**Kick-off: critical dimension SEM for 300 mm wafers**

Chip makers must check line widths and hole diameters on production wafers between process steps, without breaking the wafer. We will build a scanning electron microscope that does this unattended from closed carriers, complete with wafer front end and operator's console. We plan 60 a year.

What it must do:
- Take SEMI M1 wafers of 300 mm. The beam must reach every point of the wafer.
- Hold two carriers at once, seated 900 ± 10 mm above the floor and 505 mm apart, to SEMI E15.1, E57 and E62.
- Land electrons at 800 to 1,300 eV, to spare the resist.
- Repeat a width measurement within 2 nm (3 sigma).
- Measure 30 wafers an hour.

Where it must live:
- A floor area of 3.0 × 2.9 m, excluding service access, and a height of 2.5 m.
- At most 3,500 kg in all.
- A clean room at 20 to 25 °C, whose floor shakes from pumps and traffic.
- Some sites have earthquakes. The main unit must take M12 floor anchors, and no heavy part may break loose.
- The site gives one 200 V, 20 A single-phase feed, a 100 V, 15 A socket, air at 0.5 to 0.7 MPa, nitrogen, house vacuum and cooling water. Dry vacuum pumps stand elsewhere.

Money: a build cost of at most €600,000 each, and no more than €80,000 of dedicated tooling for the whole product.

We have the usual instrument maker's resources: machining, grinding, sheet metal, welding, electronics and clean assembly in house. Outside suppliers offer castings, forgings, mouldings, extrusions, ceramics, optics, heat treatment, plating and complete bought modules.

Please come back with a layout, the main choices and an honest check against this list.

**Design reasoning**

**What the brief asks of the machine**

Three demands pull against each other. Nanometre repeatability wants a quiet, heavy, magnetically shielded core. Thirty wafers an hour, or 120 s each, wants fast handling. The floor area and 3,500 kg limit both.

**Fitting three units on one floor**

The main unit is 1,420 mm wide and 2,280 mm long over its frame. The front end, with its load ports, reaches 1,158 mm from its back. On the short end of the main unit it would make 2,280 + 8 + 1,158 = 3,446 mm, which is too long. I put front end and console side by side along one long side. With handles, lamp box and site cable the whole takes about 2.64 × 2.55 m.

The electronics need a tier 1 m high. Over the column, which ends at 2.0 m, they would reach 3.0 m. They stand beside it at the service end, under a roof at 2.22 m.

The frame is three welded tiers and a far-end bay of S235 box tube, bolted together. A single tall weldment would be simpler, but the upper tier must come off before the chamber lid can be lifted. Members that are tapped for frame screws, or carry the isolators, have walls of 5 to 8 mm; most others have 2.5 mm.

**Keeping the floor out of the picture**

Chamber, lock and column share a steel bed 60 mm thick on four bought air isolators. These are tuned to 1.5 Hz, so an ideal one passes 1/((15/1.5)² − 1) = 1 % of a 15 Hz shake. Rubber pads at 8 Hz would pass 40 %. The core weighs about 1,750 kg, or 17 kN on four isolators of 6 kN each.

The bed weighs about 560 kg. Doubling its thickness would take the 3,000 kg machine to 3,560 kg, over the limit.

Four C45 posts pass through the bed with 5 mm clear all round and under their heads. The heads are 76 mm across over 50 mm holes, so the core cannot lift off.

**A chamber that is also a shield**

An aluminium chamber would be lighter but would let stray magnetic fields through. I choose S235, nickel plated, with 40 mm walls. A welded box would save steel but has seams that can leak; a casting needs a pattern and risks pores. At 60 a year I mill it from a forged block.

Air presses on the lid with 736² mm² × 0.101 MPa = 55 kN. Before its bores, the 55 mm lid sags 0.044 × 0.101 × 736⁴ / (205,000 × 55³) = 0.04 mm. Aluminium would sag three times as much, and the lens hangs from this lid 2.7 mm above the wafer.

**Keeping the stage's motors out of the vacuum**

Motors in the chamber would heat up with no air to cool them, and their fields would bend the beam. Both servos therefore stand outside. X has a ball screw in the chamber, turned through a shaft seal. Y has a 32 mm push rod of 316L through a lip seal, with a cross guide that lets the table slide in x. Vacuum pulls on the rod with π/4 × 32² × 0.101 = 81 N, against 362 N rated thrust.

Travel is ±164 mm in x and ±160 mm in y. The holder's tongue reaches 184 + 160 = 344 mm from the axis, in a room that extends 360 mm. Two interferometers read an L-shaped mirror on the table, so screw errors drop out.

**Changing wafers while one is measured**

With a single arm, the stage would wait while the lock vents and pumps. Two arms, one above the other, let the next wafer wait in its holder. Each must travel 475 mm from a lock only 380 mm long inside, which rules out a single slide. Each arm telescopes instead: a pinion on a small vacuum stepper, away from the beam, drives the first stage by 237.5 mm, and wire ropes carry the second twice as far.

The lock is milled from 6061 aluminium, since it is off the beam and needs no shielding. Each gate closes on the side where the outside air, or the lock's own, presses it onto its seal. Its clamp must work at the site's lowest pressure: four 50 mm pistons at 0.5 MPa give 3,900 N, of which about 3,300 N remain after bellows and seals. That is 3.7 N on each millimetre of an 888 mm seal.

Nitrogen enters at 100 l/min through a diffuser, because a rush of gas stirs up particles. A gentler 20 l/min would take over 90 s of each wafer's 120 s, even after allowing for the hardware inside the lock. Should the vent valve stick open, the relief valve passes 150 l/min at 5 kPa. The lid's four M5 screws then hold 390 × 476 mm² × 0.005 MPa = 0.9 kN.

**A fast beam that lands slowly**

A column run at 1 kV throughout would be easily disturbed by stray fields. I run the beam at 3 kV and hold the wafer at −1.7 to −2.2 kV, so electrons land at 1,300 to 800 eV. Alumina seats insulate the holder, whose guard ring keeps the field even at the wafer's edge.

The source is a bought Schottky emitter, steadier than a cold one and finer than a hot tungsten wire. Its chamber is 316LN, with copper gaskets at the gun and ion pump flanges and an FKM O-ring below, for baking at 150 °C. A valve below lets the gun be changed while the chamber stays evacuated.

The column is a stack of turned sections 140 mm across, with steel walls 30 mm thick round the detectors' rooms. Ground spigots with 0.04 mm play centre them. One long housing would need deep bores and would bury every part.

Cost decides the lens material: annealed, nickel-plated S235 instead of pure iron. It holds more residual magnetism, so lens settings must be approached from the same side.

The objective coil has about 409 m of 1 mm wire. That is 9 Ω, or 9 W at 1 A, so room air can cool it and the lens needs no water.

**Front end, console and power**

The ports and the lock slit spread over 602 mm. A bought robot on a 658 mm track reaches straight into each; a fixed one midway would need 464 mm from shoulder to wrist to enter the lock squarely, and this arm has 420 mm. Robot, prealigner and fan filter are bought, as 60 a year would not repay developing them.

A detent would let the console's monitor tray roll out in an earthquake, about 32 kg in all or 0.31 kN at 1 g. Its two slides therefore lock shut, and hold 500 N each.

I budget 17.5 A for the main feed. The console's 780 W would add 3.9 A and pass 20 A, so the console has its own 100 V cord.

The tooling limit rules out moulded or die-cast covers. Panels and enclosures are laser cut and bent, which asks only for straight folds and relieved corners.

**Building it**

1. Level the base; add middle frame, far-end bay, forelines and power plate.
2. Build the stage and its drives into the chamber, then add bed, pump, lid and lock.
3. Lower this core onto the isolators; screw in the restraint posts; fit the outer gate.
4. Stack the column from objective to gun, then add ion pumps and bypass.
5. Fit service-end electrics, upper frame and covers.
6. Dock the front end, place the console, and lay the lines.

**Check against the brief**

Four changes called for below, the console's anchors with its straps, the missing covers, a carrier mapper and a stronger booster feedthrough, are not yet in the model that follows, and all hold up its release.

- Whole wafer under the beam: met; the y limit switches trip near ±156 mm, against the ±150 mm needed.
- Carriers: height and spacing met; two ports at 900 mm, 505 mm apart. Docking and door opening to E57 and E62 are to be tested with real carriers.
- Landing energy: met by the supplies; the bias reaches −2.5 kV.
- Repeatability of 2 nm: to be tested.
- 30 wafers an hour: to be tested. The lock holds 36 litres gross, so venting at 100 l/min takes about 22 s and leaves 98 s of the 120 s. Whether pumping and handling fit in that, the site's nitrogen keeps up, and particles stay down, is to be tested.
- Floor and height: met; 2.64 × 2.55 m and 2.22 m.
- Mass: met; estimated at 3,000 kg.
- 20 to 25 °C and floor vibration: to be tested.
- Earthquake: missed in part. Eight feet of the main unit take M12 anchors and the core is captive, but the 200 kg console has no anchors, and its 23 kg monitor and 14 kg workstation only rest in place. With its centre of mass about 0.9 m up, the console would tip at 0.285 / 0.9 = 0.3 g sideways. The strength of the posts' M16 studs, and of the two docking pins that alone tie the 400 kg front end to the main frame, is to be worked out for the site's earthquake load, then tested. The console needs brackets for floor anchors, sized for the site's earthquake load, and straps that hold the monitor to its tray and the workstation to its shelf.
- Site supplies: current met on the budget of 17.5 A, and at the socket, where the console draws 780 / 100 = 7.8 A of 15 A. Air at 0.5 MPa is to be tested: the gate clamps and isolators are rated at that pressure, and the regulator and tubes lose some of it. What is left, and the clamps' and isolators' forces at it, must be worked out first. The brief gives no pressure or flow for nitrogen, house vacuum and cooling water, so the buyer must be asked; the chamber pump takes 2 l/min of water.
- Build cost and tooling: not costed; both must be priced against the €600,000 and €80,000 before release. S235 lenses, bought handling modules and bent sheet serve them.

Weak spots I accept:
- The alignment microscope looks 34 mm beside the beam and sees about 95 % of the wafer.
- There is no wafer height sensor.
- Two filter coils lie in the vacuum.
- The interferometer beams run 30 mm below the wafer, so 1 µrad of table tilt shifts a site by 30 nm.
Three I do not accept. The booster runs at 5 kV on a feedthrough rated for 5 kV, which leaves no margin; it needs one of a higher rating. There is no carrier mapper, so an unattended robot could strike a crossed wafer; a sensor that scans the slots must be added. Guarding is missed, as several lift-off covers are still to be designed, with their cut-outs round the stop button and lamp box. Their hangers and catches are in place, but only the catches on the long side away from the front end have switches that keep the safety relay open until the covers are fitted. At the service end the transformer's 200 V terminals lie within reach, so its covers need switches in the same series, and all covers must be on before power is applied.

design.py (build123d, millimetres) builds the pieces and their assembly, and ends with product, the parts list, where each made piece names the folder of its shop programs. Its other words: bodies: what moves as one, the first standing still; joins: how the copies of a body hold; joints: a tree, each at 0 in the pose drawn; stops: copies that meet at the end of a range; loops: pins that close a linkage; couples: gears, screws, belts and cables; cables: drawn only; order: each copy with the way it comes from, and how far; show: about six seconds of the product at work; beside: lies by the product; yearly: how many are made in a year; spec: the ratings, loads, sizes and flows of such a product; drives: what moves each axis; tools: tool points with their payload; harnesses: wires and cables with their ends, holds and runs, cut to length; fills: oil, gas, sand, potting or vacuum in a vessel, not drawn. Part 1 of 14:

FILE: design.py
"""Critical dimension SEM for 300 mm wafers: main unit, wafer front end and operator's console.

Sizes, modelling features, pieces, then the build sequence, which places each copy, screws it down and names its joints.
The service end of the main unit faces -y; front end and console stand on its -x side.
"""
import functools
import itertools
import math
from collections import defaultdict

from build123d import *


# ---------------------------------------------------------------- sizes: frames
HALF_WIDTH, MAIN_LENGTH, LENGTH = 710, 1930, 2280
BASE_Z, MID_Z, UPPER_Z, ROOF_Z = 50, 500, 1220, 2220
SETBACK = 185
TUBE, HEAD_TUBE, LIGHT_TUBE, FLAT_TUBE, BEAM = 40, 50, 30, 20, 100
WALL, TUBE_CORNER = 2.5, 1.25
# Members that other frames and heavy modules are bolted to have a wall of one screw diameter
WALLS = defaultdict(lambda: WALL, {
    **dict.fromkeys(("Base leg", "Base runner"), 5),
    **dict.fromkeys(("Base sill", "Base head rail", "Base post", "Mid corner post", "Mid head rail", "Mid short head", "Mid left head"), 6),
    **dict.fromkeys(("Mid rear head left", "Mid rear head right", "Front end side rail", "Front end rail"), 6),
    "Base cross beam": 8,
})
INNER = HALF_WIDTH - TUBE
SIDES = (-HALF_WIDTH, INNER)
FLAT_X = HALF_WIDTH - FLAT_TUBE
FLOOR_Z, DECK_Z, UPPER_DECK_Z = BASE_Z + HEAD_TUBE, MID_Z + TUBE, UPPER_Z + LIGHT_TUBE
BASE_HEAD_Z, MID_HEAD_Z, ROOF_RAIL_Z = MID_Z - HEAD_TUBE, UPPER_Z - HEAD_TUBE, ROOF_Z - LIGHT_TUBE
MOUNT_XS, MOUNT_YS = (-260, 570), (500, 1760)  # air isolators
RUNNER_XS = (-310, 560)
DECK_DEPTH, RACK_DEPTH, BAY_POST, WIDE_POST = 420, 698, 60, 70
MID_POST_YS = (475, 930, 1350, 1735)
MID_REAR_XS = (-62, 287)
UPPER_POST_YS = (1338, 1470)
RACK_X, STOP_POST_X = -222, 345
REAR_RAIL_Z, SHORT_RAIL_Z, SHELF_Z, SHELF_RAIL, RACK_RAIL_ZS = 837, 694, 1870, 35, (1585, 1945)
RACK_SPAN = RACK_DEPTH - LIGHT_TUBE
UPPER_CLEAR = ROOF_RAIL_Z - UPPER_DECK_Z
REAR_POST_HOLE_ZS, CORNER_POST_HOLE_ZS = (1704, 1764, 1799, 1834, 1904, 1939), (1699, 1714, 1814, 1839)

# Box sections: size along x, y and z
TUBES = {
    "Base post": (TUBE, TUBE, MID_Z - BASE_Z),
    "Base sill": (TUBE, MAIN_LENGTH - SETBACK - 2 * TUBE, TUBE),
    "Base head rail": (TUBE, MAIN_LENGTH - SETBACK - 2 * TUBE, HEAD_TUBE),
    "Base rear sill": (2 * INNER, TUBE, TUBE),
    "Cross rail": (2 * INNER, TUBE, TUBE),
    "Cross head rail": (2 * INNER, TUBE, HEAD_TUBE),
    "Base cross beam": (2 * INNER, BEAM, HEAD_TUBE),
    "Base leg": (BEAM, HEAD_TUBE, BASE_HEAD_Z - FLOOR_Z),
    "Base runner": (BEAM, MOUNT_YS[1] - MOUNT_YS[0] - BEAM, HEAD_TUBE),
    "Mid corner post": (TUBE, TUBE, UPPER_Z - MID_Z),
    "Mid sill": (TUBE, MAIN_LENGTH - 2 * TUBE, TUBE),
    "Mid wide post": (TUBE, WIDE_POST, MID_HEAD_Z - DECK_Z),
    "Mid flat post": (FLAT_TUBE, WIDE_POST, UPPER_Z - DECK_Z),
    "Mid light post": (FLAT_TUBE, TUBE, UPPER_Z - DECK_Z),
    "Mid post": (TUBE, TUBE, UPPER_Z - DECK_Z),
    "Mid head rail": (TUBE, MID_POST_YS[1] - TUBE, HEAD_TUBE),
    "Mid short head": (TUBE, MAIN_LENGTH - MID_POST_YS[3] - 2 * TUBE, HEAD_TUBE),
    "Mid short rail": (TUBE, MID_POST_YS[3] - MID_POST_YS[2] - TUBE, TUBE),
    "Mid left head": (TUBE, MAIN_LENGTH - 2 * TUBE, HEAD_TUBE),
    "Mid rear post": (LIGHT_TUBE, FLAT_TUBE, MID_HEAD_Z - DECK_Z),
    "Mid rear head right": (INNER - MID_REAR_XS[1], TUBE, HEAD_TUBE),
    "Mid rear head left": (INNER + MID_REAR_XS[0], TUBE, HEAD_TUBE),
    "Mid rear rail": (MID_REAR_XS[1] - MID_REAR_XS[0] - TUBE, TUBE, TUBE),
    "Bay post": (TUBE, BAY_POST, UPPER_Z - BASE_Z),
    "Bay side rail": (TUBE, LENGTH - MAIN_LENGTH - 2 * BAY_POST, TUBE),
    "Upper corner post": (TUBE, LIGHT_TUBE, ROOF_Z - UPPER_Z),
    "Upper sill": (TUBE, LENGTH - 2 * LIGHT_TUBE, LIGHT_TUBE),
    "Upper cross rail": (2 * INNER, LIGHT_TUBE, LIGHT_TUBE),
    "Upper cross sill": (2 * INNER, HEAD_TUBE, LIGHT_TUBE),
    "Upper deck rail": (LIGHT_TUBE, RACK_SPAN, LIGHT_TUBE),
    "Upper flat post": (FLAT_TUBE, HEAD_TUBE, UPPER_CLEAR),
    "Upper light post": (FLAT_TUBE, TUBE, UPPER_CLEAR),
    "Upper rear post": (LIGHT_TUBE, LIGHT_TUBE, UPPER_CLEAR),
    "Upper inner post": (HEAD_TUBE, HEAD_TUBE, UPPER_CLEAR),
    "Shelf rail": (FLAT_TUBE, RACK_SPAN, SHELF_RAIL),
    "Rack rail": (LIGHT_TUBE, RACK_SPAN, SHELF_RAIL),
    "Roof rail": (TUBE, LENGTH - 2 * LIGHT_TUBE, LIGHT_TUBE),
}
FOOT_PLATE, ANCHOR_LUG, ANCHOR_HOLE = (80, 80, 20), (72, 44, 12), 14

# ---------------------------------------------------------------- sizes: covers and brackets
THIN, SHEET, PLATE, DECK = 1.5, 2, 3, 4
COVER_Y, COVER_Z, COVER_DEPTH = (1515, 2290), (1235, 2220), 30
HATCH_Y, HATCH_Z, HATCH_GAP = (1755, 2105), (1375, 1665), 2
HATCH_PIN = (HALF_WIDTH + COVER_DEPTH - 8, HATCH_Y[1] - 10)
BASE_PANEL_NOTCH, BASE_PANEL_STEP_Z, BASE_PANEL_NOTCH_Z = (-340, -78), 165, 284
BASE_PANEL_SLOTS, BASE_PANEL_SLOT = (358, 484), (42, 110)
ROOF_PANELS, SCREEN_PANELS, PANEL_GAP = 2, 2, 2
VENT_HOLE, VENT_PITCH = 22, 40
MIRROR_COVER, MIRROR_COVER_X, MIRROR_COVER_LEAN = (520, 2035, 20), -465, 7
CATCH_PLATE = (70, 88)
HANGER, LONG_HANGER, HANGER_Z = 170, 500, 1186

# ---------------------------------------------------------------- sizes: enclosures (width, depth, height) and the middles of their floors
BOX_LIP = 14
STOP_BOX, STOP_BOX_AT = (124, 212, 64), (337, 0, 1446)
STOP_PLATE, STOP_BUTTON_AT, STOP_HOLE = 96, (-6, -46), 22.5
LAMP_BOX, LAMP_BOX_AT = (222, 280, 172), (175, -10, 942)
TRAY_X, TRAY_Y, TRAY_Z = (296, 696), (42, 312), 902
HV_BOX, HV_BOX_AT, GUN_CABLE_Z = (326, 190, 246), (493, 141, TRAY_Z), 1050
VALVE_TABLE_Z = 1390
VALVE_BOX, VALVE_BOX_AT = (318, 365, 165), (501, 232, VALVE_TABLE_Z)
VALVE_FITTINGS, VALVE_FITTING_PITCH, VALVE_FITTING_Z, EXHAUST_AT = 7, 42, 38, (38, 33)
SEQUENCER_BOX, SEQUENCER_BOX_AT = (290, 280, 66), (501, 262, VALVE_TABLE_Z + VALVE_BOX[2] + PLATE)
SEQUENCER_LEGS = [(680, 90), (680, 415)]
AMPLIFIER_TABLE, AMPLIFIER_TABLE_AT = (340, 220), (150, 160, 1590)
AMPLIFIER_BOX, AMPLIFIER_BOX_AT = (150, 110, 152), (220, 115, AMPLIFIER_TABLE_AT[2])
LENS_BOX, LENS_BOX_AT = (320, 460, 220), (526, 285, SHELF_Z + SHELF_RAIL + SHEET)
BIAS_BOX, BIAS_BOX_AT = (320, 90, 220), (526, 607, LENS_BOX_AT[2])
CONTROLLER, CONTROLLER_Y = (240, 140, 236), 232
CARD_PLATE_Y, CARD, CARD_YS, CARD_Z = (60, 690), (233, 250), (272, 530), 1770
SMALL_BOARD, LARGE_BOARD, BOARD_THICK, BOARD_HOLE, STANDOFF = (110, 64), (220, 160), 1.6, 4, 10
PILLAR = 16
UTILITY_X, UTILITY_ZS, UTILITY_PITCH = -225, (140, 200), 70

# ---------------------------------------------------------------- sizes: bed, chamber and stage, about the column's axis
COLUMN_AT = (200, 1220)
BED_X, BED_Y, BED_Z, BED_THICK = (-530, 440), (-795, 620), 745, 60
ISOLATOR, ISOLATOR_HEIGHT, ISOLATOR_CAP = 120, 125, 60
RESTRAINT, RESTRAINT_GAP, RESTRAINT_HEAD, RESTRAINT_XS = 40, 5, (76, 16), (-135, 400)
LASER_BOX, LASER_BOX_AT = (150, 130, 240), (330, -680, BED_Z)
SHIELD, SHIELD_AT = (900, 410), (48, 958)
CHAMBER, CAVITY, CAVITY_RADIUS = 800, 720, 30
CHAMBER_FLOOR_Z, CHAMBER_TOP_Z, LID = 810, 1130, 55
LID_Z = CHAMBER_TOP_Z + LID
CORD, GROOVE_WIDTH, GROOVE_DEPTH = 4, 5.2, 3  # FKM cord, squeezed 25 %
CHAMBER_SEAL = (CAVITY + 16, CAVITY + 16, CAVITY_RADIUS + 8)
WAFER, WAFER_THICK, WAFER_Z = 300, 0.775, 1050  # SEMI M1
STAGE_TRAVEL, X_OVERRUN, SCREW_LEAD = 160, 4, 10  # each way; holders change at x = -160, short of switch and stop
GUIDE_HEIGHT, RAIL_HEIGHT, GUIDE_BLOCK, GUIDE_HOLES = 30, 17, (70, 44), (36, 32)  # size 20 profile guide; two screws across each block
STAGE_BLOCKS, X_RAILS, Y_RAILS, STAGE_RAIL_SCREWS = 180, 400, 240, (-270, -150, 30, 210)  # four of a rail's ten holes
STAGE_RAIL = 2 * STAGE_TRAVEL + STAGE_BLOCKS + GUIDE_BLOCK[0]
X_TRAVEL, X_BLOCKS = STAGE_TRAVEL + X_OVERRUN, STAGE_BLOCKS - 2 * X_OVERRUN
X_RAIL_Z, X_TABLE, Y_TABLE = 897, (320, 610, 30), (330, 330, 25)
X_TABLE_Z = X_RAIL_Z + GUIDE_HEIGHT
Y_RAIL_Z = X_TABLE_Z + X_TABLE[2]
Y_TABLE_Z = Y_RAIL_Z + GUIDE_HEIGHT
STAGE_TOP_Z = Y_TABLE_Z + Y_TABLE[2]
X_SCREW_Z, X_SCREW_REACH, ROD_Z, ROD = 850, 595, 1000, 32
ROD_LENGTH, ROD_BORE, ROD_END_Y, Y_BED, Y_SCREW_REACH = 446, (18, 365), -191, 435, 395
DRIVE_HOUSING, DRIVE_HOLES, MOTOR_HOLES, NUT_CIRCLE = 80, (80, 40), 49.5, 38
HOLDER_THICK, HOLDER_PAD, SEAT_CIRCLE, SEAT_PIN = 5, 8, 220, (6, 2.5)
HOLDER_RIM, WAFER_POCKET, POCKET_DEPTH, POCKET_LEAD_IN, BLADE_WAY = WAFER + 10, WAFER + 0.6, 1.5, 1, (62, 90)
CHUCK, CHUCK_POSTS, CHUCK_TERMINAL, CHUCK_TERMINAL_AT = (230, 2), (90, 112), 12, (70, -62)
CHUCK_BOND, LEDGE_RELIEF, HOLDER_SPINE, WAFER_CONTACT_CIRCLE = 0.05, 0.1, (30, 5.5), 260
HOLDER_Z = WAFER_Z - HOLDER_PAD - HOLDER_THICK
MIRROR_FACE, MIRROR_ENDS, MIRROR_BAR, BEAM_Z = X_TRAVEL + 6, (-X_TRAVEL - 6, -STAGE_TRAVEL - 6), (18, 16), 1020  # the beams stay 6 inside its ends
MIRROR_FEET = [((140, -140), 0), ((140, 140), 45), ((-140, 140), 90)]  # their screws, and the way to the glass
GAUGE_AT = (-250, 900)
ROD_PLAY, ROD_PORT_SEAL, PORT_SEAL, LID_SPIGOT, RAIL_SHOULDER, STOP_POST = 0.05, 50, 36, 2, 3, (20, 22)
X_LIMITS, Y_LIMITS, SWITCH_GAP, SWITCH_TAIL = [(side * (X_TABLE[0] / 2 + STAGE_TRAVEL + 1), X_TABLE_Z + 15) for side in (-1, 1)], (36, 403), 1.5, 22
BIAS_PORT_AT, BIAS_CONTACT_AT, POST_EYE, HV_REACH = (-300, 835), (0, 85), 10, 57
RETAINER, RETAINER_PITCH, BEARING_SEAT, NUT_SEAT, BUSH_SEAT, ROD_SEAL = 36, 1, 27.98, 28, 38, 45

# ---------------------------------------------------------------- sizes: load lock, about the wafer's middle
LOCK_AT = (-635, 60)
LOCK_X, LOCK_Y, LOCK_Z, LOCK_WALL, LOCK_FLOOR, LOCK_LID = (-185, 235), (-211, 295), (900, 1130), 20, 25, 20
LOCK_MIDDLE = ((LOCK_X[0] + LOCK_X[1]) / 2, (LOCK_Y[0] + LOCK_Y[1]) / 2)
LOCK_ROOM = (LOCK_X[1] - LOCK_X[0] - 2 * LOCK_WALL, LOCK_Y[1] - LOCK_Y[0] - 2 * LOCK_WALL)
LOCK_SEAL = (LOCK_ROOM[0] + 10, LOCK_ROOM[1] + 10, 21)
SLIT_Z, OUTER_SLIT, INNER_SLIT, INNER_SLIT_Y = 1043, (336, 50), (374, 50), 30  # the outer one is SEMI E21.1
GATE, GATE_SEAL, GATE_LIFT, GATE_RELEASE = (408, 80, 15), (390, 66, 14), 70, 4
GATE_CLAMP, CLAMP_PLATE, CLAMP_PISTON_XS, CLAMP_BOSS, GATE_SCREWS = (320, 64, 26), (366, 60, 5), (-128, -66, 66, 128), 8, 346
GATE_ROD, GATE_RODS, GATE_ROD_NOSE, GATE_CASE, GATE_FLANGE, GATE_FLANGE_HOLES = 25, 60, (16, 10), (52, 104), (60, 144), (42, 124)
GATE_ROD_OFFSET = GATE[2] + CLAMP_PLATE[2] + GATE_RELEASE + GATE_CLAMP[2] / 2
ABUTMENT, ABUTMENT_Z, ABUTMENT_LIP, ABUTMENT_GAP, ABUTMENT_LEAD_IN, ABUTMENT_SCREWS = (58, 160), (43, 83), 26, 0.2, 1, (100, 54)  # heights over the slit's middle
GATE_BRACKET, GATE_BRACKET_WIDTH = (-74, 56), 196
ARM_ZS, ARM_LENGTH, ARM_Y, ROPE_DROP = (1040, 1004), 320, 185, 12.5
TONGUE, TONGUE_PLAY, ARM_SOCKET, SOCKET_LEAD_IN, HOLDER_LIFT = 44, 0.06, 22, 1, 7  # the lift leaves 4.5 over the seats' pins for 2.3 of sag
HOLDER_EAR, HOLDER_EARS, ARM_RAIL_SCREWS = 12, 80, (-115, -10, 95)
DETENT, DETENT_Y, PLUNGER_BALL, PLUNGER_LENGTH, BALL_STANDS = 3, ARM_Y - 14, 4.5, 16, 1.4
DETENT_DEPTH = round((PLUNGER_BALL - math.sqrt(PLUNGER_BALL ** 2 - DETENT ** 2)) / 2, 2)
ARM_STROKE = (-LOCK_AT[0] - STAGE_TRAVEL) / 2  # of each of its two stages
MINI_HEIGHT, MINI_RAIL, MINI_BLOCK, MINI_HOLES, BAR = 10, 6.5, (50, 20), (26, 15), 8  # size 9 guide
BAR_Y = ARM_Y + MINI_HEIGHT + BAR / 2
LIFT_PLATE_X, LIFT_PLATE_Y = (-148, ARM_LENGTH / 2), ARM_Y + 2 * MINI_HEIGHT + BAR
BACK_PLATE_Y = LIFT_PLATE_Y + BAR + MINI_HEIGHT
ARM_BLOCK_X, PINION_X, PINION, PINION_RISE, PULLEY_X, PULLEY = 130, 120, 16, 23, 150, 18
LUG, LUG_EYE, LUG_SPIGOT, LIFT_LUG_Z = 14, 17, 10, 972
LIFT_Z, LIFT_STROKE, LIFT_RAIL_XS, LIFT_ROD_AT = 1022, 44, (-120, 50), (-35, LIFT_PLATE_Y - LUG_EYE)
LOCK_PUMP_AT, LOCK_GAUGE_AT, LOCK_VENT_AT, FEEDTHROUGH_AT = (-60, 70), (-80, 1000), (60, 1000), (106, 252)
LOCK_RELIEF_AT, VENT_INLET = (130, 1000), (14, 105)
LEAD_POST_X, LEAD_POST_YS = 140, (261, 243)
ROUGHING_AT, ROUGHING_VALVE, HOME_SWITCH_X = (-130, 200), 100, -156
SWITCH_REACH = LOCK_Y[1] - BAR_Y - BAR / 2 - MINI_RAIL - SWITCH_GAP
X_LIMIT_SEAT = X_TABLE[1] / 2 + SWITCH_GAP + SWITCH_REACH
INNER_GATE_RODS = [(LOCK_X[1] - LOCK_WALL - GATE_ROD_OFFSET, INNER_SLIT_Y + side * GATE_RODS / 2) for side in (-1, 1)]

# ---------------------------------------------------------------- sizes: column
COLUMN, COLUMN_BORE, COLUMN_BOLTS, SPIGOT, PORT_FLAT, PORT_HOLES = 140, 80, 120, 100, 62, 44
OBJECTIVE_BOLTS, YOKE_BORE, REGISTER_PLAY, SEAT_BORE = 208, 146, 0.04, 16  # the registers are ground
POLE_Z, NOSE_RELIEF, POLE_GAP = WAFER_Z + 3.5, 6, (8.5, 12.5)  # 2.7 over the wafer; a lifted holder passes under the relief
OBJECTIVE, OBJECTIVE_FLANGE_Z, DEFLECTOR_Z, SECTION, VALVE_SECTION = 170, LID_Z + 20, 1222, 85, 135
DETECTOR_Z, ANALYSER_Z, VALVE_BODY_Z = (DEFLECTOR_Z + k * SECTION for k in (1, 2, 3))
CONDENSER_Z = VALVE_BODY_Z + VALVE_SECTION
GUN_Z, GUN_TOP_Z = CONDENSER_Z + SECTION, 1850
DETECTOR_PORT, SECTION_FLOOR, FORMER, COIL_TIERS = 43, 10, 26, (14, 32, 50)
SOCKET_FLAT, BOOSTER_PORT, STAND, STAND_EYE, OBJECTIVE_LEADS_X, DEFLECTION_COIL = 66, 69, 56, 11, -34, (22, 16, 4)
LINER, LINER_SEAT, LINER_GLAND, FORMER_HEIGHT, FORMER_PLAY = (22, 21), 5, (25, 2.7), 60, 0.2
SHIELD_TUBE, GRID_HOLE, PUMP_LINK_Z = (5, 3, 60), 7.5, DETECTOR_Z + 60
BLANKER_Z, BLANKER_TOP_Z, BLANKER, BLANKER_GAP, BLANKING_PLATE = 1597, CONDENSER_Z - 1, (26, 18, 22), 3, (17.9, 18)
GUN_BORE, GUN_FLOOR, ANODE_RIM, ANODE_TOP, GUN_SHIELD, GUN_SHIELD_HOLES = 63.5, 33, 5, 68, (63, 61, 116.5), (8, 18, 10)
ALIGNMENT_Z, ALIGNMENT_WELL, ALIGNMENT_COIL = GUN_Z + 21.5, (17, 12), (16, 6, 6)
GUN_VALVE_Z, GUN_VALVE_STROKE, BONNET, APERTURE_Z = 1530, 25, 150, 1575
VALVE_BORE, VALVE_ROOM_Z, BONNET_SEAL, CONDENSER_PORT = 20, 1547, 24, 56
VALVE_BUSH, VALVE_BUSH_X, SLIDE_END, PISTON_NOSE = 25, (22, 72), PORT_FLAT + BONNET - 40, (8, 14)
SEAT_SEAL, SMALL_GROOVE = 8, (5.4, 1.5)  # 2 mm cord, squeezed 25 %
APERTURE_BLADE, APERTURE_LAP, APERTURE_STRIP, STRIP_SCREWS = (8, (-14, 48), 3), 10, (5, 24, 0.1), 18
APERTURES, APERTURE_PITCH = (0.1, 0.05, 0.03, 0.02), 3  # the third is on the axis
BOOSTER, BOOSTER_Z, BOOSTER_RING, POLE_STEP, STIGMATOR_COIL = 10, POLE_Z + POLE_GAP[0] + 3, (15.94, 12), (14, 24), (10, 16, 4)
ION_PUMP_ZS, ION_PORT = (1565, 1768), (40, 112)
BYPASS_RADIUS, BYPASS_ANGLE, BYPASS_JOINT_Z, BYPASS_TOP_Z, BYPASS_VALVE_ZS = 204, -45, 1565, 1822, (1590, 1665, 1740)
LINK_END, LINK_SEATS, LINK_FOLDS, RISER_X, VALVE_FACE_X, VALVE_SEAT_X = 40, (68, 50), (11, 6, 90), 12, 26, 6
GUN_PIN, GUN_BODY = (2.5, 120), 36
GUN_PINS = {"HEATER+": (2, 0, -42), "HEATER-": (-2, 0, -42), "SUPPRESSOR": (0, 9.75, -42), "EXTRACTOR": (0, -14.5, -59.8)}  # their lower ends
WINDINGS = {"Objective coil": (1400, 1.0, 1), "Condenser coil": (1100, 0.8, 0.8), "Deflection coil": (60, 0.4, 0.3),
            "Stigmator coil": (60, 0.315, 0.3), "Alignment coil": (2400, 0.071, 0.005)}  # turns, wire and amps
MICROSCOPE_AT, MICROSCOPE_BORE, MICROSCOPE_VIEW, MICROSCOPE_ARM = (0, 155), 42, 34, (14, 12)  # it looks down 34 from the beam
# Conflat flanges: outside, thickness, recess wall, knife tip, bolt circle
CF40, CF63, CF_GAP, KNIFE_LAND = (70, 12.7, 48.3, 41.9, 58.7), (114, 17.5, 82.5, 77.2, 92.2), 0.7, 1

# ---------------------------------------------------------------- sizes: wafer front end; x along its track, -y toward the operator
FRONT_AT, FRONT_TURN = (-HALF_WIDTH - 8, 1630, 0), -90
FRONT_HALF, FRONT_DEPTH, FRONT_TOP_Z, PORT_RAIL_Z = 650, 720, 2000, 1400  # length and height
FRONT_INNER, FRONT_FLOOR_Z = FRONT_HALF - TUBE, BASE_Z + TUBE
FLOOR_PLATE, FLOOR_OPEN, FLOOR_BOLT_XS, FLOOR_BOLT_Y = (1290, 520, 12), 400, (-553, -436, -297, -263, 8, 30, 560), 222
FLOOR_PIN_XS, FLOOR_DRAIN_AT, FLOOR_TIE_Y, FLOOR_TIE_PITCH = (36, 220, 510), (378, 281), 250, 195
BACK_SLIT, BACK_SLIT_AT = (6, 40), (-79, 146)
TRACK_Y, TRACK_Z = -FRONT_DEPTH / 2, FRONT_FLOOR_Z + FLOOR_PLATE[2]
TRACK, TRACK_BASE, TRACK_END, TRACK_RAILS, TRACK_SLOT = (1150, 204, 80), 12, 16, 138, (66, 82)
TRACK_SCORE, TRACK_SCORE_YS = (TRACK[0] - 6, 0.6), (-47, -42, 42)
TRACK_SCREW_Z, TRACK_LEAD, TRACK_BULKHEAD_X = 45, 20, -380
RAIL_HOLE_PITCH, CARRIAGE, CARRIAGE_X, CARRIAGE_Z, TRACK_RANGE = 60, (250, 240, 14), 80, 86, [-348, 310]
SADDLE, TRACK_BLOCK_XS, NUT_BLOCK, TRACK_STOP_Y = ((-95, 110), 188, 12), (-60, 75), (80, 110), 35
TRACK_BRAKING = 12  # from a limit switch to its buffer; the servo's peak force stops the robot in 10
TRACK_ENDS = [CARRIAGE_X + travel + face for travel, face in zip(TRACK_RANGE, NUT_BLOCK)]
TRACK_LIMITS = [(TRACK_ENDS[0] + TRACK_BRAKING, -TRACK_STOP_Y), (TRACK_ENDS[1] - TRACK_BRAKING, -TRACK_STOP_Y)]
ROBOT_BASE, ROBOT_COLUMN, ROBOT_LINK, ROBOT_FOLD, ROBOT_LIFT = (220, 520), (130, 450), 210, 104, [-118, 140]
ALIGNER_AT, ALIGNER_FOOT = (-480, -195, 1010), (100, (-35, 191))  # in the corner that neither elbow nor carried wafer sweeps
DOCKING_GAP, DOCKING_PIN, DOCKING_ZS = -HALF_WIDTH - FRONT_AT[0], (14, 50), (1150, 1195)
ROBOT_SIDE, ROBOT_BRIDGE, ROBOT_BRIDGE_Z, ROBOT_PLUG, ROBOT_SOCKET_TAIL = 115, 12, 325, 64, 9
LINK_THICK, BLADE_THICK, BLADE_REACH, BLADE_Z = (50, 40, 28), 3, 290, WAFER_Z + 3
BLADE_PORT, BLADE_BORE, BLADE_LID, BLADE_PAD, BLADE_PADS = (58, 0), 3, (9, 0.5), (18, 10), [(180, 0), (332, -30), (332, 30)]
BLADE_FORK, BLADE_TINE_X = (215, 0), 255
BLADE_CHANNEL = [(BLADE_PORT, BLADE_FORK), *((end, (BLADE_TINE_X, tip[1])) for tip in BLADE_PADS[1:] for end in (BLADE_FORK, tip))]
# Load ports to SEMI E15.1, E57 and E62, about the wafers' axis
PORT_PITCH, PORT_PLATE, PORT_Z, PORT_FACE, DOCK_STROKE = 505, (470, 1380, 12), 900, 166, 70
PORT_PINS, PORT_DOOR, PORT_DOOR_Z = [(-115, 80), (115, 80), (0, -120)], (365, 307, 12), PORT_Z + 166.5
PORT_PIN_SEAT, DOOR_PIN, DOOR_PINS, DOOR_PILOT, PORT_VALVES_X, PORT_VALVES_WAY = 8, 9, [(-70, -105), (70, 105)], 4, 125, (34, 38)
KEY_XS, KEY_STEM, KEY_HEAD, VANE, VANE_NOSE, VANE_HUB = (-129, 129), 5, (4, 13), (60, 16), 16, 12
DOOR_ARM, DOOR_RIM, DOOR_ROD, DOOR_RODS, DOOR_OVERTRAVEL = (40, (4, 40), 16), (9, 3), 16, 46, 2
DOOR_PULL, DOOR_DROP, DOOR_SLIDE_Z, DOOR_SLIDE_X = 38, 330, 640, -50
PORT_SHELF_Z, DOCK_RAIL_X, DOCK_LUG_AT, CARRIER_SWITCH_AT, HOLD_DOWN_WAY = PORT_Z - 12 - GUIDE_HEIGHT, -56, (72, 117), (140, 70), (110, 105)

# ---------------------------------------------------------------- sizes: console; its front is y = 0
CONSOLE_AT = (-1560, 600, 0)
CONSOLE_HALF, CONSOLE_DEPTH, CONSOLE_TOP_Z = 300, 800, 1850  # depth and height
CONSOLE_INNER = CONSOLE_HALF - LIGHT_TUBE
DESK_Z, COMPUTER_Z, DIVIDER_Z, MONITOR_Z, RACK_FLOOR_Z = 915, 975, 1120, 1128, BASE_Z + LIGHT_TUBE
SHELF_DEPTH, DESK_REACH, SLIDE_WIDTH, SLIDE_Z, SLIDE_TRAVEL, MONITOR_TRAY_WALL = 560, 270, 14, 1162, 350, 110
SHELF_SCREW_YS = (100, 480)
KEY_PITCH, KEY_GAP = 18, 1.5
KEY_ROWS = ((1.5, 1.25, 1.25, 1.25, 3.5, 1.25, 1.25, 1.25, 1, 1.5), (2.25, *[1] * 11, 1.75), (1.75, *[1] * 12), (1.5, *[1] * 12), [1] * 15)  # widths, front row first

TUBES.update({
    "Front end post": (TUBE, TUBE, FRONT_TOP_Z - BASE_Z),
    "Front end rail": (2 * FRONT_INNER, TUBE, TUBE),
    "Front end side rail": (TUBE, FRONT_DEPTH - 2 * TUBE, TUBE),
    "Console post": (LIGHT_TUBE, LIGHT_TUBE, CONSOLE_TOP_Z - BASE_Z),
    "Console side rail": (LIGHT_TUBE, CONSOLE_DEPTH - 2 * LIGHT_TUBE, LIGHT_TUBE),
    "Console shelf rail": (LIGHT_TUBE, CONSOLE_DEPTH - 2 * LIGHT_TUBE, BEAM),
    "Console cross rail": (2 * CONSOLE_INNER, LIGHT_TUBE, LIGHT_TUBE),
})

# ---------------------------------------------------------------- sizes: wiring and boards
GROMMET, GROMMET_HOLE, GROMMET_BORE = 48, 40, 32
SITE_CABLE, GLAND, GLAND_AT = 12, 20, (-560, 200)
INLET_PANEL_X, BAY_PANEL_X, BREAKER, HANDLE_SHAFT = (2 - HALF_WIDTH, -290), (-288, HALF_WIDTH - 2), (72, 90, 78), 8
PANEL_DUCT, PANEL_DUCT_Z, DUCT_SLOT, DUCT_PITCH = (720, 40, 60), 925, 12, 20
SOCKET_STRIP, SOCKET_STRIP_AT, OUTLET_PITCH = (260, 50, 44), (-100, 670), 60
DISTRIBUTOR_X, DISTRIBUTOR = 52, 44
TRIMMERS, PILOT_LAMP, SEQUENCER_BOARD_Y = [(4, -21), (4, -11)], (-80, -10), -18

# Cables: kind and diameter
MAINS_CABLE, LIGHT_MAINS_CABLE = ("black 3x1.5 cable", 8), ("black 3x0.75 cable", 6.5)
PAIR, SENSOR_CABLE, SCREENED_QUAD = ("black 2x0.25 cable", 4), ("black 3x0.25 cable", 4), ("grey 4x0.25 screened twisted pair cable", 5)
SCREENED_FIVE, HV_LEAD = ("grey 5x0.25 screened cable", 5.5), ("red 1x0.25 screened high-voltage cable", 4.5)
# Circuits: cable, amps, and the nets in the order of their pins
CIRCUITS = {
    "service mains": (MAINS_CABLE, 4.5, "SERVICE_L1 SERVICE_L2 PE"),
    "pump mains": (MAINS_CABLE, 3, "CLEAN_L1 CLEAN_L2 PE"),
    "transformer mains": (MAINS_CABLE, 1.5, "CLEAN_L1 CLEAN_L2 PE"),
    "fan filter mains": (LIGHT_MAINS_CABLE, 0.75, "FAN_L1 FAN_L2 PE"),
    "front end earth": (("green-yellow 1x4 cable", 4.5), 0, "PE"),
    "ion supply mains": (LIGHT_MAINS_CABLE, 0.6, "L_100V N_100V PE"),
    "scan supply mains": (LIGHT_MAINS_CABLE, 1.2, "L_100V N_100V PE"),
    "lens supply mains": (LIGHT_MAINS_CABLE, 1.2, "L_100V N_100V PE"),
    "control power": (("grey 2x4 cable", 10), 11, "+24V GND"),
    "gun power": (("black 4x0.75 cable", 6.5), 1.9, "GUN_24V GUN_24V GND GND"),
    "lamp power": (("black 2x1 cable", 6), 4.2, "LAMP_24V GND"),
    "blower power": (("black 2x0.5 cable", 5), 0.85, "BLOWER_24V GND"),
    "sequencer power": (("black 2x0.75 cable", 5.5), 1.7, "SEQUENCER_24V GND"),
    "scan power": (("grey 3x0.75 cable", 6), 1.7, "+15V GND -15V"),
    "lens power": (("grey 3x0.75 cable", 6), 2.5, "+15V GND -15V"),
    "video power": (SENSOR_CABLE, 0.25, "+15V GND -15V"),
    "safe power": (("orange 2x0.75 cable", 5.5), 1.5, "SAFE_24V GND"),
    "gun vacuum": (SCREENED_FIVE, 0.02, "LOGIC_24V ION_OK GND BUS_A BUS_B"),
    "gun interlock": (PAIR, 0.02, "SAFE_24V GND"),
    "console stop": (("white 4x0.5 cable", 6), 0.05, "STOP_5 STOP_6 STOP_7 STOP_8"),
    "network": (("green Cat6 cable", 5), 0, ""),
    "gun control": (SCREENED_QUAD, 0.02, "BUS_A BUS_B GND GUN_ON"),
    "emission": (("black 2x0.25 screened cable", 4), 0.001, "EMISSION GND"),
    "bias control": (SCREENED_FIVE, 0.85, "BIAS_24V GND BIAS_ON BUS_A BUS_B"),
    "pump control": (SCREENED_QUAD, 0.02, "LOGIC_24V CHAMBER_PUMP_ON LOCK_PUMP_ON PUMPS_READY"),
    "lens control": (SCREENED_QUAD, 0.01, "SCLK MOSI SYNC GND"),
    "bus": (("grey 3x0.25 screened twisted pair cable", 4.5), 0.02, "BUS_A BUS_B GND"),
    "island": (("grey 8x0.25 cable", 6), 0.3, "VALVE_24V VALVE1 VALVE2 VALVE3 VALVE4 VALVE5 VALVE6 GUN_VALVE"),
    "roughing": (PAIR, 0.35, "VALVE_24V ROUGH"),
    "vent": (PAIR, 0.13, "VALVE_24V VENT"),
    "inner gate": (SENSOR_CABLE, 0.01, "LOGIC_24V INNER_OPEN INNER_SHUT"),
    "outer gate": (SENSOR_CABLE, 0.01, "LOGIC_24V OUTER_OPEN OUTER_SHUT"),
    "gun valve": (SENSOR_CABLE, 0.01, "LOGIC_24V GUN_OPEN GUN_SHUT"),
    "air pressure": (SENSOR_CABLE, 0.03, "LOGIC_24V AIR_OK GND"),
    "column gauge": (SENSOR_CABLE, 0.05, "LOGIC_24V COLUMN_GAUGE GND"),
    "chamber gauge": (SENSOR_CABLE, 0.1, "LOGIC_24V CHAMBER_GAUGE GND"),
    "lock gauge": (SCREENED_QUAD, 0.1, "LOGIC_24V LOCK_GAUGE GND LOCK_AT_AIR"),
    "scan coils": (("black 8x0.25 screened twisted pair cable", 7), 0.3, "LOWER_X_1 LOWER_X_3 LOWER_Y_1 LOWER_Y_3 UPPER_X_1 UPPER_X_3 UPPER_Y_1 UPPER_Y_3"),
    "objective": (("grey 6x0.25 screened twisted pair cable", 6), 1, "STIGMATOR_X_1 STIGMATOR_X_5 STIGMATOR_Y_1 STIGMATOR_Y_5 OBJECTIVE_1 OBJECTIVE_2"),
    "condenser": (("black 2x0.25 screened cable", 4), 0.8, "CONDENSER_1 CONDENSER_2"),
    "filter": (SCREENED_FIVE, 0.3, "FILTER_COIL_1 FILTER_COIL_3 FILTER+ FILTER- CONVERTER"),
    "ramps": (("grey 6x0.14 screened twisted pair cable", 5), 0.02, "RAMP_X_P RAMP_X_N RAMP_Y_P RAMP_Y_N BEAM_ON GND"),
    "blanker plus": (("black coax", 3), 0.001, "BLANK+ GND"),
    "blanker minus": (("black coax", 3), 0.001, "BLANK- GND"),
    "alignment": (SCREENED_QUAD, 0.02, "ALIGN_X_1 ALIGN_X_3 ALIGN_Y_1 ALIGN_Y_3"),
    "lower detector": (SCREENED_FIVE, 0.1, "+15V GND -15V LOWER_SIGNAL GND"),
    "upper detector": (SCREENED_FIVE, 0.1, "+15V GND -15V UPPER_SIGNAL GND"),
    "video": (("black coax", 3), 0.02, "VIDEO GND"),
    "camera": (SCREENED_QUAD, 0.25, "CAMERA_12V GND CAMERA_P CAMERA_N"),
    "wafer bias": (HV_LEAD, 0.001, "WAFER_BIAS"),
    "booster": (HV_LEAD, 0.001, "BOOSTER"),
    "grid": (HV_LEAD, 0.001, "GRID"),
    "lower scintillator": (HV_LEAD, 0.001, "LOWER_SCINTILLATOR"),
    "upper scintillator": (HV_LEAD, 0.001, "UPPER_SCINTILLATOR"),
}
# Boards: outline, the number and pitch of their spacers along x and y, and any further spacer
FUSE_SPACER = (79, -14)
BOARDS = {
    "Scan board": (CARD, (2, 150), (3, 118)),
    "Lens board": (CARD, (2, 150), (3, 118)),
    "Sequencer board": (LARGE_BOARD, (3, 104), (2, 148)),
    "Distribution board": (LARGE_BOARD, (3, 104), (2, 148), FUSE_SPACER),
    "Video board": (SMALL_BOARD, (2, 98), (2, 52)),
}
# Their sockets: kind, the middle of the pins, the way the plug comes out, and the circuits in the order of the pins
SOCKETS = {
    "Scan board": {"J1": ("JST VH", (-55, 108), "+Z", ["scan power"]),
                   "J2": ("Micro-Fit", (55, -112), "+Z", ["ramps"]),
                   "J3": ("Micro-Fit", (96, -112), "+Z", ["scan coils"]),
                   "J4": ("JST XH", (-55, -112), "+Z", ["video power"]),
                   "J5": ("SMA", (104, -62), "+Z", ["blanker plus"]),
                   "J6": ("SMA", (104, -80), "+Z", ["blanker minus"])},
    "Lens board": {"J1": ("JST VH", (-55, 108), "+Z", ["lens power"]),
                   "J2": ("JST XH", (-55, -112), "+Z", ["lens control"]),
                   "J3": ("Micro-Fit", (96, -108), "+Z", ["objective", "condenser", "filter"]),
                   "J4": ("Micro-Fit", (100, -82), "+Z", ["alignment"])},
    "Sequencer board": {"J1": ("Micro-Fit", (-99.5, 52), "-X", ["sequencer power", "safe power", "gun vacuum"]),
                        "J2": ("Micro-Fit", (25.5, 69.5), "+Y", ["island", "roughing", "vent", "inner gate", "outer gate", "gun valve"]),
                        "J3": ("Micro-Fit", (-80, 69.5), "+Y", ["bias control", "pump control", "lens control", "bus", "emission"]),
                        "J4": ("Micro-Fit", (82, -66), "+Z", ["air pressure", "column gauge", "chamber gauge", "lock gauge", "gun control"])},
    "Distribution board": {"J1": ("terminal block", (-82, 73), "+Y", ["control power"]),
                           "J2": ("JST VH", (80, 64), "+Z", ["gun power", "lamp power", "blower power"]),
                           "J3": ("JST VH", (-12, 60), "+Z", ["sequencer power"])},
    "Video board": {"J1": ("JST XH", (-34, 24), "+Z", ["video power"]),
                    "J2": ("Micro-Fit", (27, -20), "+Z", ["lower detector", "upper detector"]),
                    "J3": ("SMA", (-34, -22), "+Z", ["video"])},
}


# ================================================================ modelling features
CUT = Mode.SUBTRACT
WAYS = {"+X": (1, 0, 0), "-X": (-1, 0, 0), "+Y": (0, 1, 0), "-Y": (0, -1, 0), "+Z": (0, 0, 1), "-Z": (0, 0, -1)}
PITCH = {2: 0.4, 2.5: 0.45, 3: 0.5, 4: 0.7, 5: 0.8, 6: 1, 8: 1.25, 10: 1.5, 12: 1.75, 16: 2}
CLEARANCE = {2: 2.4, 2.5: 2.9, 3: 3.4, 4: 4.5, 5: 5.5, 6: 6.6, 8: 9, 10: 11, 12: 13.5}
CAP_HEAD = {2: 3.8, 2.5: 4.5, 3: 5.5, 4: 7, 5: 8.5, 6: 10, 8: 13, 10: 16, 12: 18}
BUTTON_HEAD = {3: 5.7, 4: 7.6, 5: 9.5, 6: 10.5}


def span(size):
    """From and to; a single number is a size about zero."""
    return tuple(sorted(size)) if isinstance(size, tuple) else (-size / 2, size / 2)


def middle(ends):
    return (ends[0] + ends[1]) / 2


def extent(ends):
    return ends[1] - ends[0]


def corners(width, height, at=(0, 0)):
    return [(at[0] + u * width / 2, at[1] + v * height / 2) for u in (-1, 1) for v in (-1, 1)]


def ring(diameter, count, start=0):
    turns = [math.radians(start + 360 * k / count) for k in range(count)]
    return [(diameter / 2 * math.cos(turn), diameter / 2 * math.sin(turn)) for turn in turns]


def row(count, pitch, about=0):
    return [about + (k - (count - 1) / 2) * pitch for k in range(count)]


def across(axis, at):
    """The sketch plane square to an axis. Its coordinates are y, z for X; x, z for Y; x, y for Z."""
    return {"X": Plane.YZ.offset(at), "Y": Plane.XZ.offset(-at), "Z": Plane.XY.offset(at)}[axis]


def spots(at):
    return at if isinstance(at, list) else [at]


def block(x, y, z, mode=Mode.ADD):
    with Locations(tuple(span(size)[0] for size in (x, y, z))):
        Box(*(extent(span(size)) for size in (x, y, z)), align=Align.MIN, mode=mode)


def pull(sketch, axis, length, mode):
    extrude(sketch.sketch, extent(span(length)), dir=WAYS["+" + axis], mode=mode)


def boss(axis, length, diameter, at=(0, 0), mode=Mode.ADD):
    """Circles, extruded along an axis."""
    with BuildSketch(across(axis, span(length)[0])) as sketch:
        with Locations(*spots(at)):
            Circle(diameter / 2)
    pull(sketch, axis, length, mode)


def bore(axis, length, diameter, at=(0, 0)):
    boss(axis, length, diameter, at, CUT)


def pad(axis, length, size, radius=0, at=(0, 0), mode=Mode.ADD):
    """Rectangles with round corners, extruded along an axis."""
    with BuildSketch(across(axis, span(length)[0])) as sketch:
        with Locations(*spots(at)):
            RectangleRounded(*size, radius) if radius else Rectangle(*size)
    pull(sketch, axis, length, mode)


def pocket(axis, length, size, radius=0, at=(0, 0)):
    pad(axis, length, size, radius, at, CUT)


def hexagon(axis, length, flats, at=(0, 0), mode=Mode.ADD):
    with BuildSketch(across(axis, span(length)[0])) as sketch:
        with Locations(*spots(at)):
            RegularPolygon(flats / 2, 6, major_radius=False)
    pull(sketch, axis, length, mode)


def prism(axis, length, outline, radius=0, mode=Mode.ADD):
    with BuildSketch(across(axis, span(length)[0])) as sketch:
        with BuildLine():
            Polyline(*outline, close=True)
        make_face()
        if radius:
            fillet(sketch.vertices(), radius)
    pull(sketch, axis, length, mode)


def turned(profile, mode=Mode.ADD, lead_in=0):
    """A closed profile of (diameter, z), revolved about Z. Its square outer corners take the chamfer lead_in."""
    points = [Vector(diameter / 2, z) for diameter, z in profile]
    hand = sum(a.cross(b).Z for a, b in zip(points, points[1:] + points[:1]))
    with BuildSketch(Plane.XZ) as sketch:
        with BuildLine():
            Polyline(*points, close=True)
        make_face()
        for before, corner, beyond in zip(points[-1:] + points, points, points[1:] + points[:1]):
            come, go = corner - before, beyond - corner
            if lead_in and corner.X > 3 * lead_in and abs(come.dot(go)) < 1e-6 and come.cross(go).Z * hand > 0 and min(come.length, go.length) > 2.5 * lead_in:
                chamfer(sketch.vertices().sort_by_distance(corner)[0], lead_in)
    revolve(sketch.sketch, Axis.Z, mode=mode)


def stud_end(diameter, length, pitch=None, hollow=0):
    """The profile of a screw stud under the shoulder z = 0, with its chamfer and thread relief."""
    pitch = pitch or PITCH[diameter]
    root = round(diameter - 1.5 * pitch, 1)
    return [(hollow, -length), (root, -length), (diameter, (diameter - root) / 2 - length), (diameter, -2 * pitch), (root, -2 * pitch), (root, 0)]


def lead_in(mouths, way, diameter, size=0.5):
    """The chamfer at the mouth of a bore that runs along way."""
    for mouth in spots(mouths):
        with Locations(Plane(mouth, z_dir=WAYS[way])):
            Cone(diameter / 2 + size, diameter / 2, size, align=(Align.CENTER, Align.CENTER, Align.MIN), mode=CUT)


def radial_bore(z, angle, length, diameter):
    """A bore square to Z, between two distances from it."""
    way = Vector(*ring(2, 1, angle)[0])
    with BuildSketch(Plane(way * length[0] + (0, 0, z), z_dir=way)) as sketch:
        Circle(diameter / 2)
    extrude(sketch.sketch, extent(length), dir=way, mode=CUT)


def sleeve(outside, inside, length, mode=Mode.ADD, lead_in=0):
    low, high = span(length)
    turned([(inside, low), (outside, low), (outside, high), (inside, high)], mode, lead_in)


def folded(axis, length, path, thick, radius=None):
    """Bent sheet. The path is one face of it, with square corners; the metal lies to its left. Inside radius: one thickness, unless given."""
    radius = radius or thick
    points = [Vector(*point) for point in path]
    ways = [(b - a).normalized() for a, b in zip(points, points[1:])]
    lefts = [Vector(-way.Y, way.X) * thick for way in ways]
    other = [points[0] + lefts[0], *(p + a + b for p, a, b in zip(points[1:], lefts, lefts[1:])), points[-1] + lefts[-1]]
    with BuildSketch(across(axis, span(length)[0])) as sketch:
        with BuildLine():
            Polyline(*points, *reversed(other), close=True)
        make_face()
        for k in range(1, len(points) - 1):
            inside, outside = (other[k], points[k]) if ways[k - 1].cross(ways[k]).Z > 0 else (points[k], other[k])
            fillet(sketch.vertices().sort_by_distance(inside)[0], radius)
            fillet(sketch.vertices().sort_by_distance(outside)[0], radius + thick)
    pull(sketch, axis, length, Mode.ADD)


def pan(width, height, depth, thick, radius=None):
    """A panel with its face on z = 0 and four edges folded up, relieved at the corners."""
    relief = (radius or thick) + 2 * thick
    for axis, along, wide in (("Y", height, width), ("X", width, height)):
        folded(axis, along - 2 * relief, [(-wide / 2, depth), (-wide / 2, 0), (wide / 2, 0), (wide / 2, depth)], thick, radius)
    for side in (-1, 1):  # above the bends the flanges run on, and close the corners to 0.5
        block((side * width / 2, side * (width / 2 - thick)), height, (relief, depth))
        block(width - 2 * thick - 1, (side * height / 2, side * (height / 2 - thick)), (relief, depth))


def chassis(size, axis="Y"):
    """Floor and two walls of an enclosure, with lips for its hood; the bends run along the axis."""
    width, depth = size[:2] if axis == "Y" else size[1::-1]
    side, top = width / 2, size[2] - THIN
    folded(axis, depth - 4 * THIN, [(BOX_LIP - side, top), (-side, top), (-side, 0), (side, 0), (side, top), (side - BOX_LIP, top)], THIN)


def hood(size, axis="X"):
    """Top and the other two walls of an enclosure."""
    width, depth = size[:2] if axis == "X" else size[1::-1]
    folded(axis, width, [(depth / 2, 1), (depth / 2, size[2]), (-depth / 2, size[2]), (-depth / 2, 1)], THIN)


def third_wall(size, side):
    """In a box that is taller than deep, the chassis has the wall on one y side too: the brake cannot close so deep a hood."""
    width, depth, height = size
    face, top = side * depth / 2, height - THIN - 0.5
    folded("X", width - 6 * THIN, [(0, 0), (face, 0), (face, top)][::side], THIN)
    block(width, (face - side * THIN, face), (3 * THIN, top))


def angle_hood(size, side):
    """The top, and the wall opposite the third one."""
    width, depth, height = size
    folded("X", width, [(side * depth / 2, height), (-side * depth / 2, height), (-side * depth / 2, 1)][::side], THIN)

def angle_chassis(size, side):
    """Floor and one wall, with its lip, of a box that is taller than both wide and deep."""
    width, depth, height = size
    face, top = side * depth / 2, height - THIN
    folded("X", width - 2 * THIN - 1, [(2 * side * THIN - face, 0), (face, 0), (face, top), (face - side * BOX_LIP, top)][::side], THIN)


def cowl(size, side):
    """The top and three walls that close an angle chassis; it stands beside the floor."""
    width, depth, height = size
    face = side * depth / 2
    folded("Z", (0, height - 3 * THIN), [(-width / 2, face), (-width / 2, -face), (width / 2, -face), (width / 2, face)][::side], THIN)
    folded("X", width - 6 * THIN, [(face, height), (-face, height), (-face, 0)][::side], THIN)
    block(width, (3 * side * THIN - face, face), (height - THIN, height))
    for x in (-width / 2, width / 2 - THIN):
        block((x, x + THIN), (3 * side * THIN - face, face), (0, height - THIN - 0.5))


def perforated(width, height, margin):
    """A flat sheet with a staggered field of vent holes."""
    rise = VENT_PITCH * math.sin(math.radians(60))
    columns, rows = int((width - 2 * margin) / VENT_PITCH), int((height - 2 * margin) / rise) + 1
    centres = [(x + VENT_PITCH * (k % 2 - 0.5) / 2, y) for k, y in enumerate(row(rows, rise)) for x in row(columns, VENT_PITCH)]
    holes = [Wire.make_circle(VENT_HOLE / 2, Plane(origin=centre)) for centre in centres]
    extrude(Face(Wire.make_rect(width, height), holes), THIN, dir=WAYS["+Z"], clean=False)


# ================================================================ the list of pieces
PIECES = {}
HOLES = defaultdict(set)  # by piece: (kind, mouth, way, diameter, depth), in its own coordinates; the build sequence fills it

STEEL, DC01, STAINLESS, ALUMINIUM = "mild steel S235", "steel DC01", "stainless steel 304", "aluminium 6061-T6"
VACUUM_STEEL, TITANIUM, ALUMINA = "stainless steel 316L", "titanium grade 2", "ceramic Al2O3"
LENS_IRON = STEEL
BLACK, WHITE, GREY, YELLOW = "#2b2c30 paint", "#e6e5e1 paint", "#a9a9a4 paint", "#f0c410 paint"
CHROMATE, GREEN_CHROMATE = "#b9a85c zinc steel", "#a3ad72 zinc steel"
BRIGHT, MIRROR, NICKEL, ALLOY = "stainless steel", "chrome", "nickel", "aluminium"


def listed(name, entry):
    """Lists a piece, and gives it its last feature: the clearance, counterbored and tapped holes of the screws that meet it."""
    PIECES[name] = entry

    def with_holes(shape):
        @functools.cache
        @functools.wraps(shape)
        def make():
            drills = [Solid.make_cylinder(diameter / 2, depth, Plane(mouth, z_dir=way)) for _, mouth, way, diameter, depth in sorted(HOLES[name])]
            if not drills:
                return shape()
            with BuildPart() as piece:
                add(shape())
                add(drills, mode=CUT)
            return piece.part
        make.piece = name
        return make
    return with_holes


def made(name, material, finish, **more):
    return listed(name, {"folder": name.lower().replace(" ", "_"), "material": material, "finish": finish, **more})


def bought(name, sold_as, material, finish, grams, **more):
    return listed(name, {"bought": sold_as, "material": material, "finish": finish, "grams": grams, **more})


def standard(name, sold_as, **more):
    return listed(name, {"bought": sold_as, **more})


def stud(diameter, start, end, pitch=None):
    """The outside thread of a piece, along its z axis."""
    return [{"male": True, "d": diameter, "pitch": pitch or PITCH[diameter], "from": [0, 0, start], "to": [0, 0, end]}]


def nut_thread(diameter, start, end, pitch):
    """The inside thread of a piece, along its z axis."""
    return [{**stud(diameter, start, end, pitch)[0], "male": False}]


# ---------------------------------------------------------------- fasteners
@functools.cache
def make_cap_screw(diameter, length):
    with BuildPart() as screw:
        head, tip = CAP_HEAD[diameter], 0.1 * diameter
        turned([(0, -length), (diameter - 2 * tip, -length), (diameter, tip - length), (diameter, 0), (head, 0),
                (head, diameter - tip), (head - 2 * tip, diameter), (0, diameter)])
        hexagon("Z", (0.45 * diameter, diameter), 0.8 * diameter, mode=CUT)
    return screw.part


@functools.cache
def make_vented_screw(diameter, length):
    with BuildPart() as screw:  # drilled through, so that its blind hole traps no air
        add(make_cap_screw(diameter, length))
        bore("Z", (-length, diameter), diameter / 5)
    return screw.part


@functools.cache
def make_button_screw(diameter, length):
    with BuildPart() as screw:
        head, high = BUTTON_HEAD[diameter], 0.55 * diameter
        turned([(0, -length), (diameter, -length), (diameter, 0), (head, 0), (head, 0.15 * high), (0.85 * head, 0.6 * high), (0.5 * head, high), (0, high)])
        hexagon("Z", (0.4 * high, high), 0.6 * diameter, mode=CUT)
    return screw.part


# ---------------------------------------------------------------- frame members
def pillar_stud(length):
    """The M6 stud under a pillar, with no relief, since it holds in a thin wall."""
    turned([(0, -length), (4.5, -length), (6, 0.75 - length), (6, 0), (0, 0)])


def box_section(name):
    """A sawn length of tube, from its corner at the origin along its longest size."""
    size, wall = TUBES[name], WALLS[name]
    along = size.index(max(size))
    width, height = (side for k, side in enumerate(size) if k != along)
    with BuildPart() as member:
        with BuildSketch(across("XYZ"[along], 0)):
            with Locations((width / 2, height / 2)):
                RectangleRounded(width, height, wall + TUBE_CORNER)
                RectangleRounded(width - 2 * wall, height - 2 * wall, TUBE_CORNER, mode=CUT)
        extrude(amount=size[along], dir=WAYS["+" + "XYZ"[along]])
    return member.part


@made("Base post", STEEL, BLACK)
def make_base_post():
    return box_section("Base post")


@made("Base sill", STEEL, BLACK)
def make_base_sill():
    return box_section("Base sill")


@made("Base head rail", STEEL, BLACK)
def make_base_head_rail():
    return box_section("Base head rail")


@made("Base rear sill", STEEL, BLACK)
def make_base_rear_sill():
    return box_section("Base rear sill")


@made("Cross rail", STEEL, BLACK)
def make_cross_rail():
    return box_section("Cross rail")


@made("Cross head rail", STEEL, BLACK)
def make_cross_head_rail():
    return box_section("Cross head rail")


@made("Base cross beam", STEEL, BLACK)
def make_base_cross_beam():
    return box_section("Base cross beam")


@made("Base leg", STEEL, BLACK)
def make_base_leg():
    return box_section("Base leg")


@made("Base runner", STEEL, BLACK)
def make_base_runner():
    return box_section("Base runner")


@made("Mid corner post", STEEL, BLACK)
def make_mid_corner_post():
    return box_section("Mid corner post")


@made("Mid sill", STEEL, BLACK)
def make_mid_sill():
    return box_section("Mid sill")


@made("Mid wide post", STEEL, BLACK)
def make_mid_wide_post():
    return box_section("Mid wide post")


@made("Mid flat post", STEEL, BLACK)
def make_mid_flat_post():
    return box_section("Mid flat post")
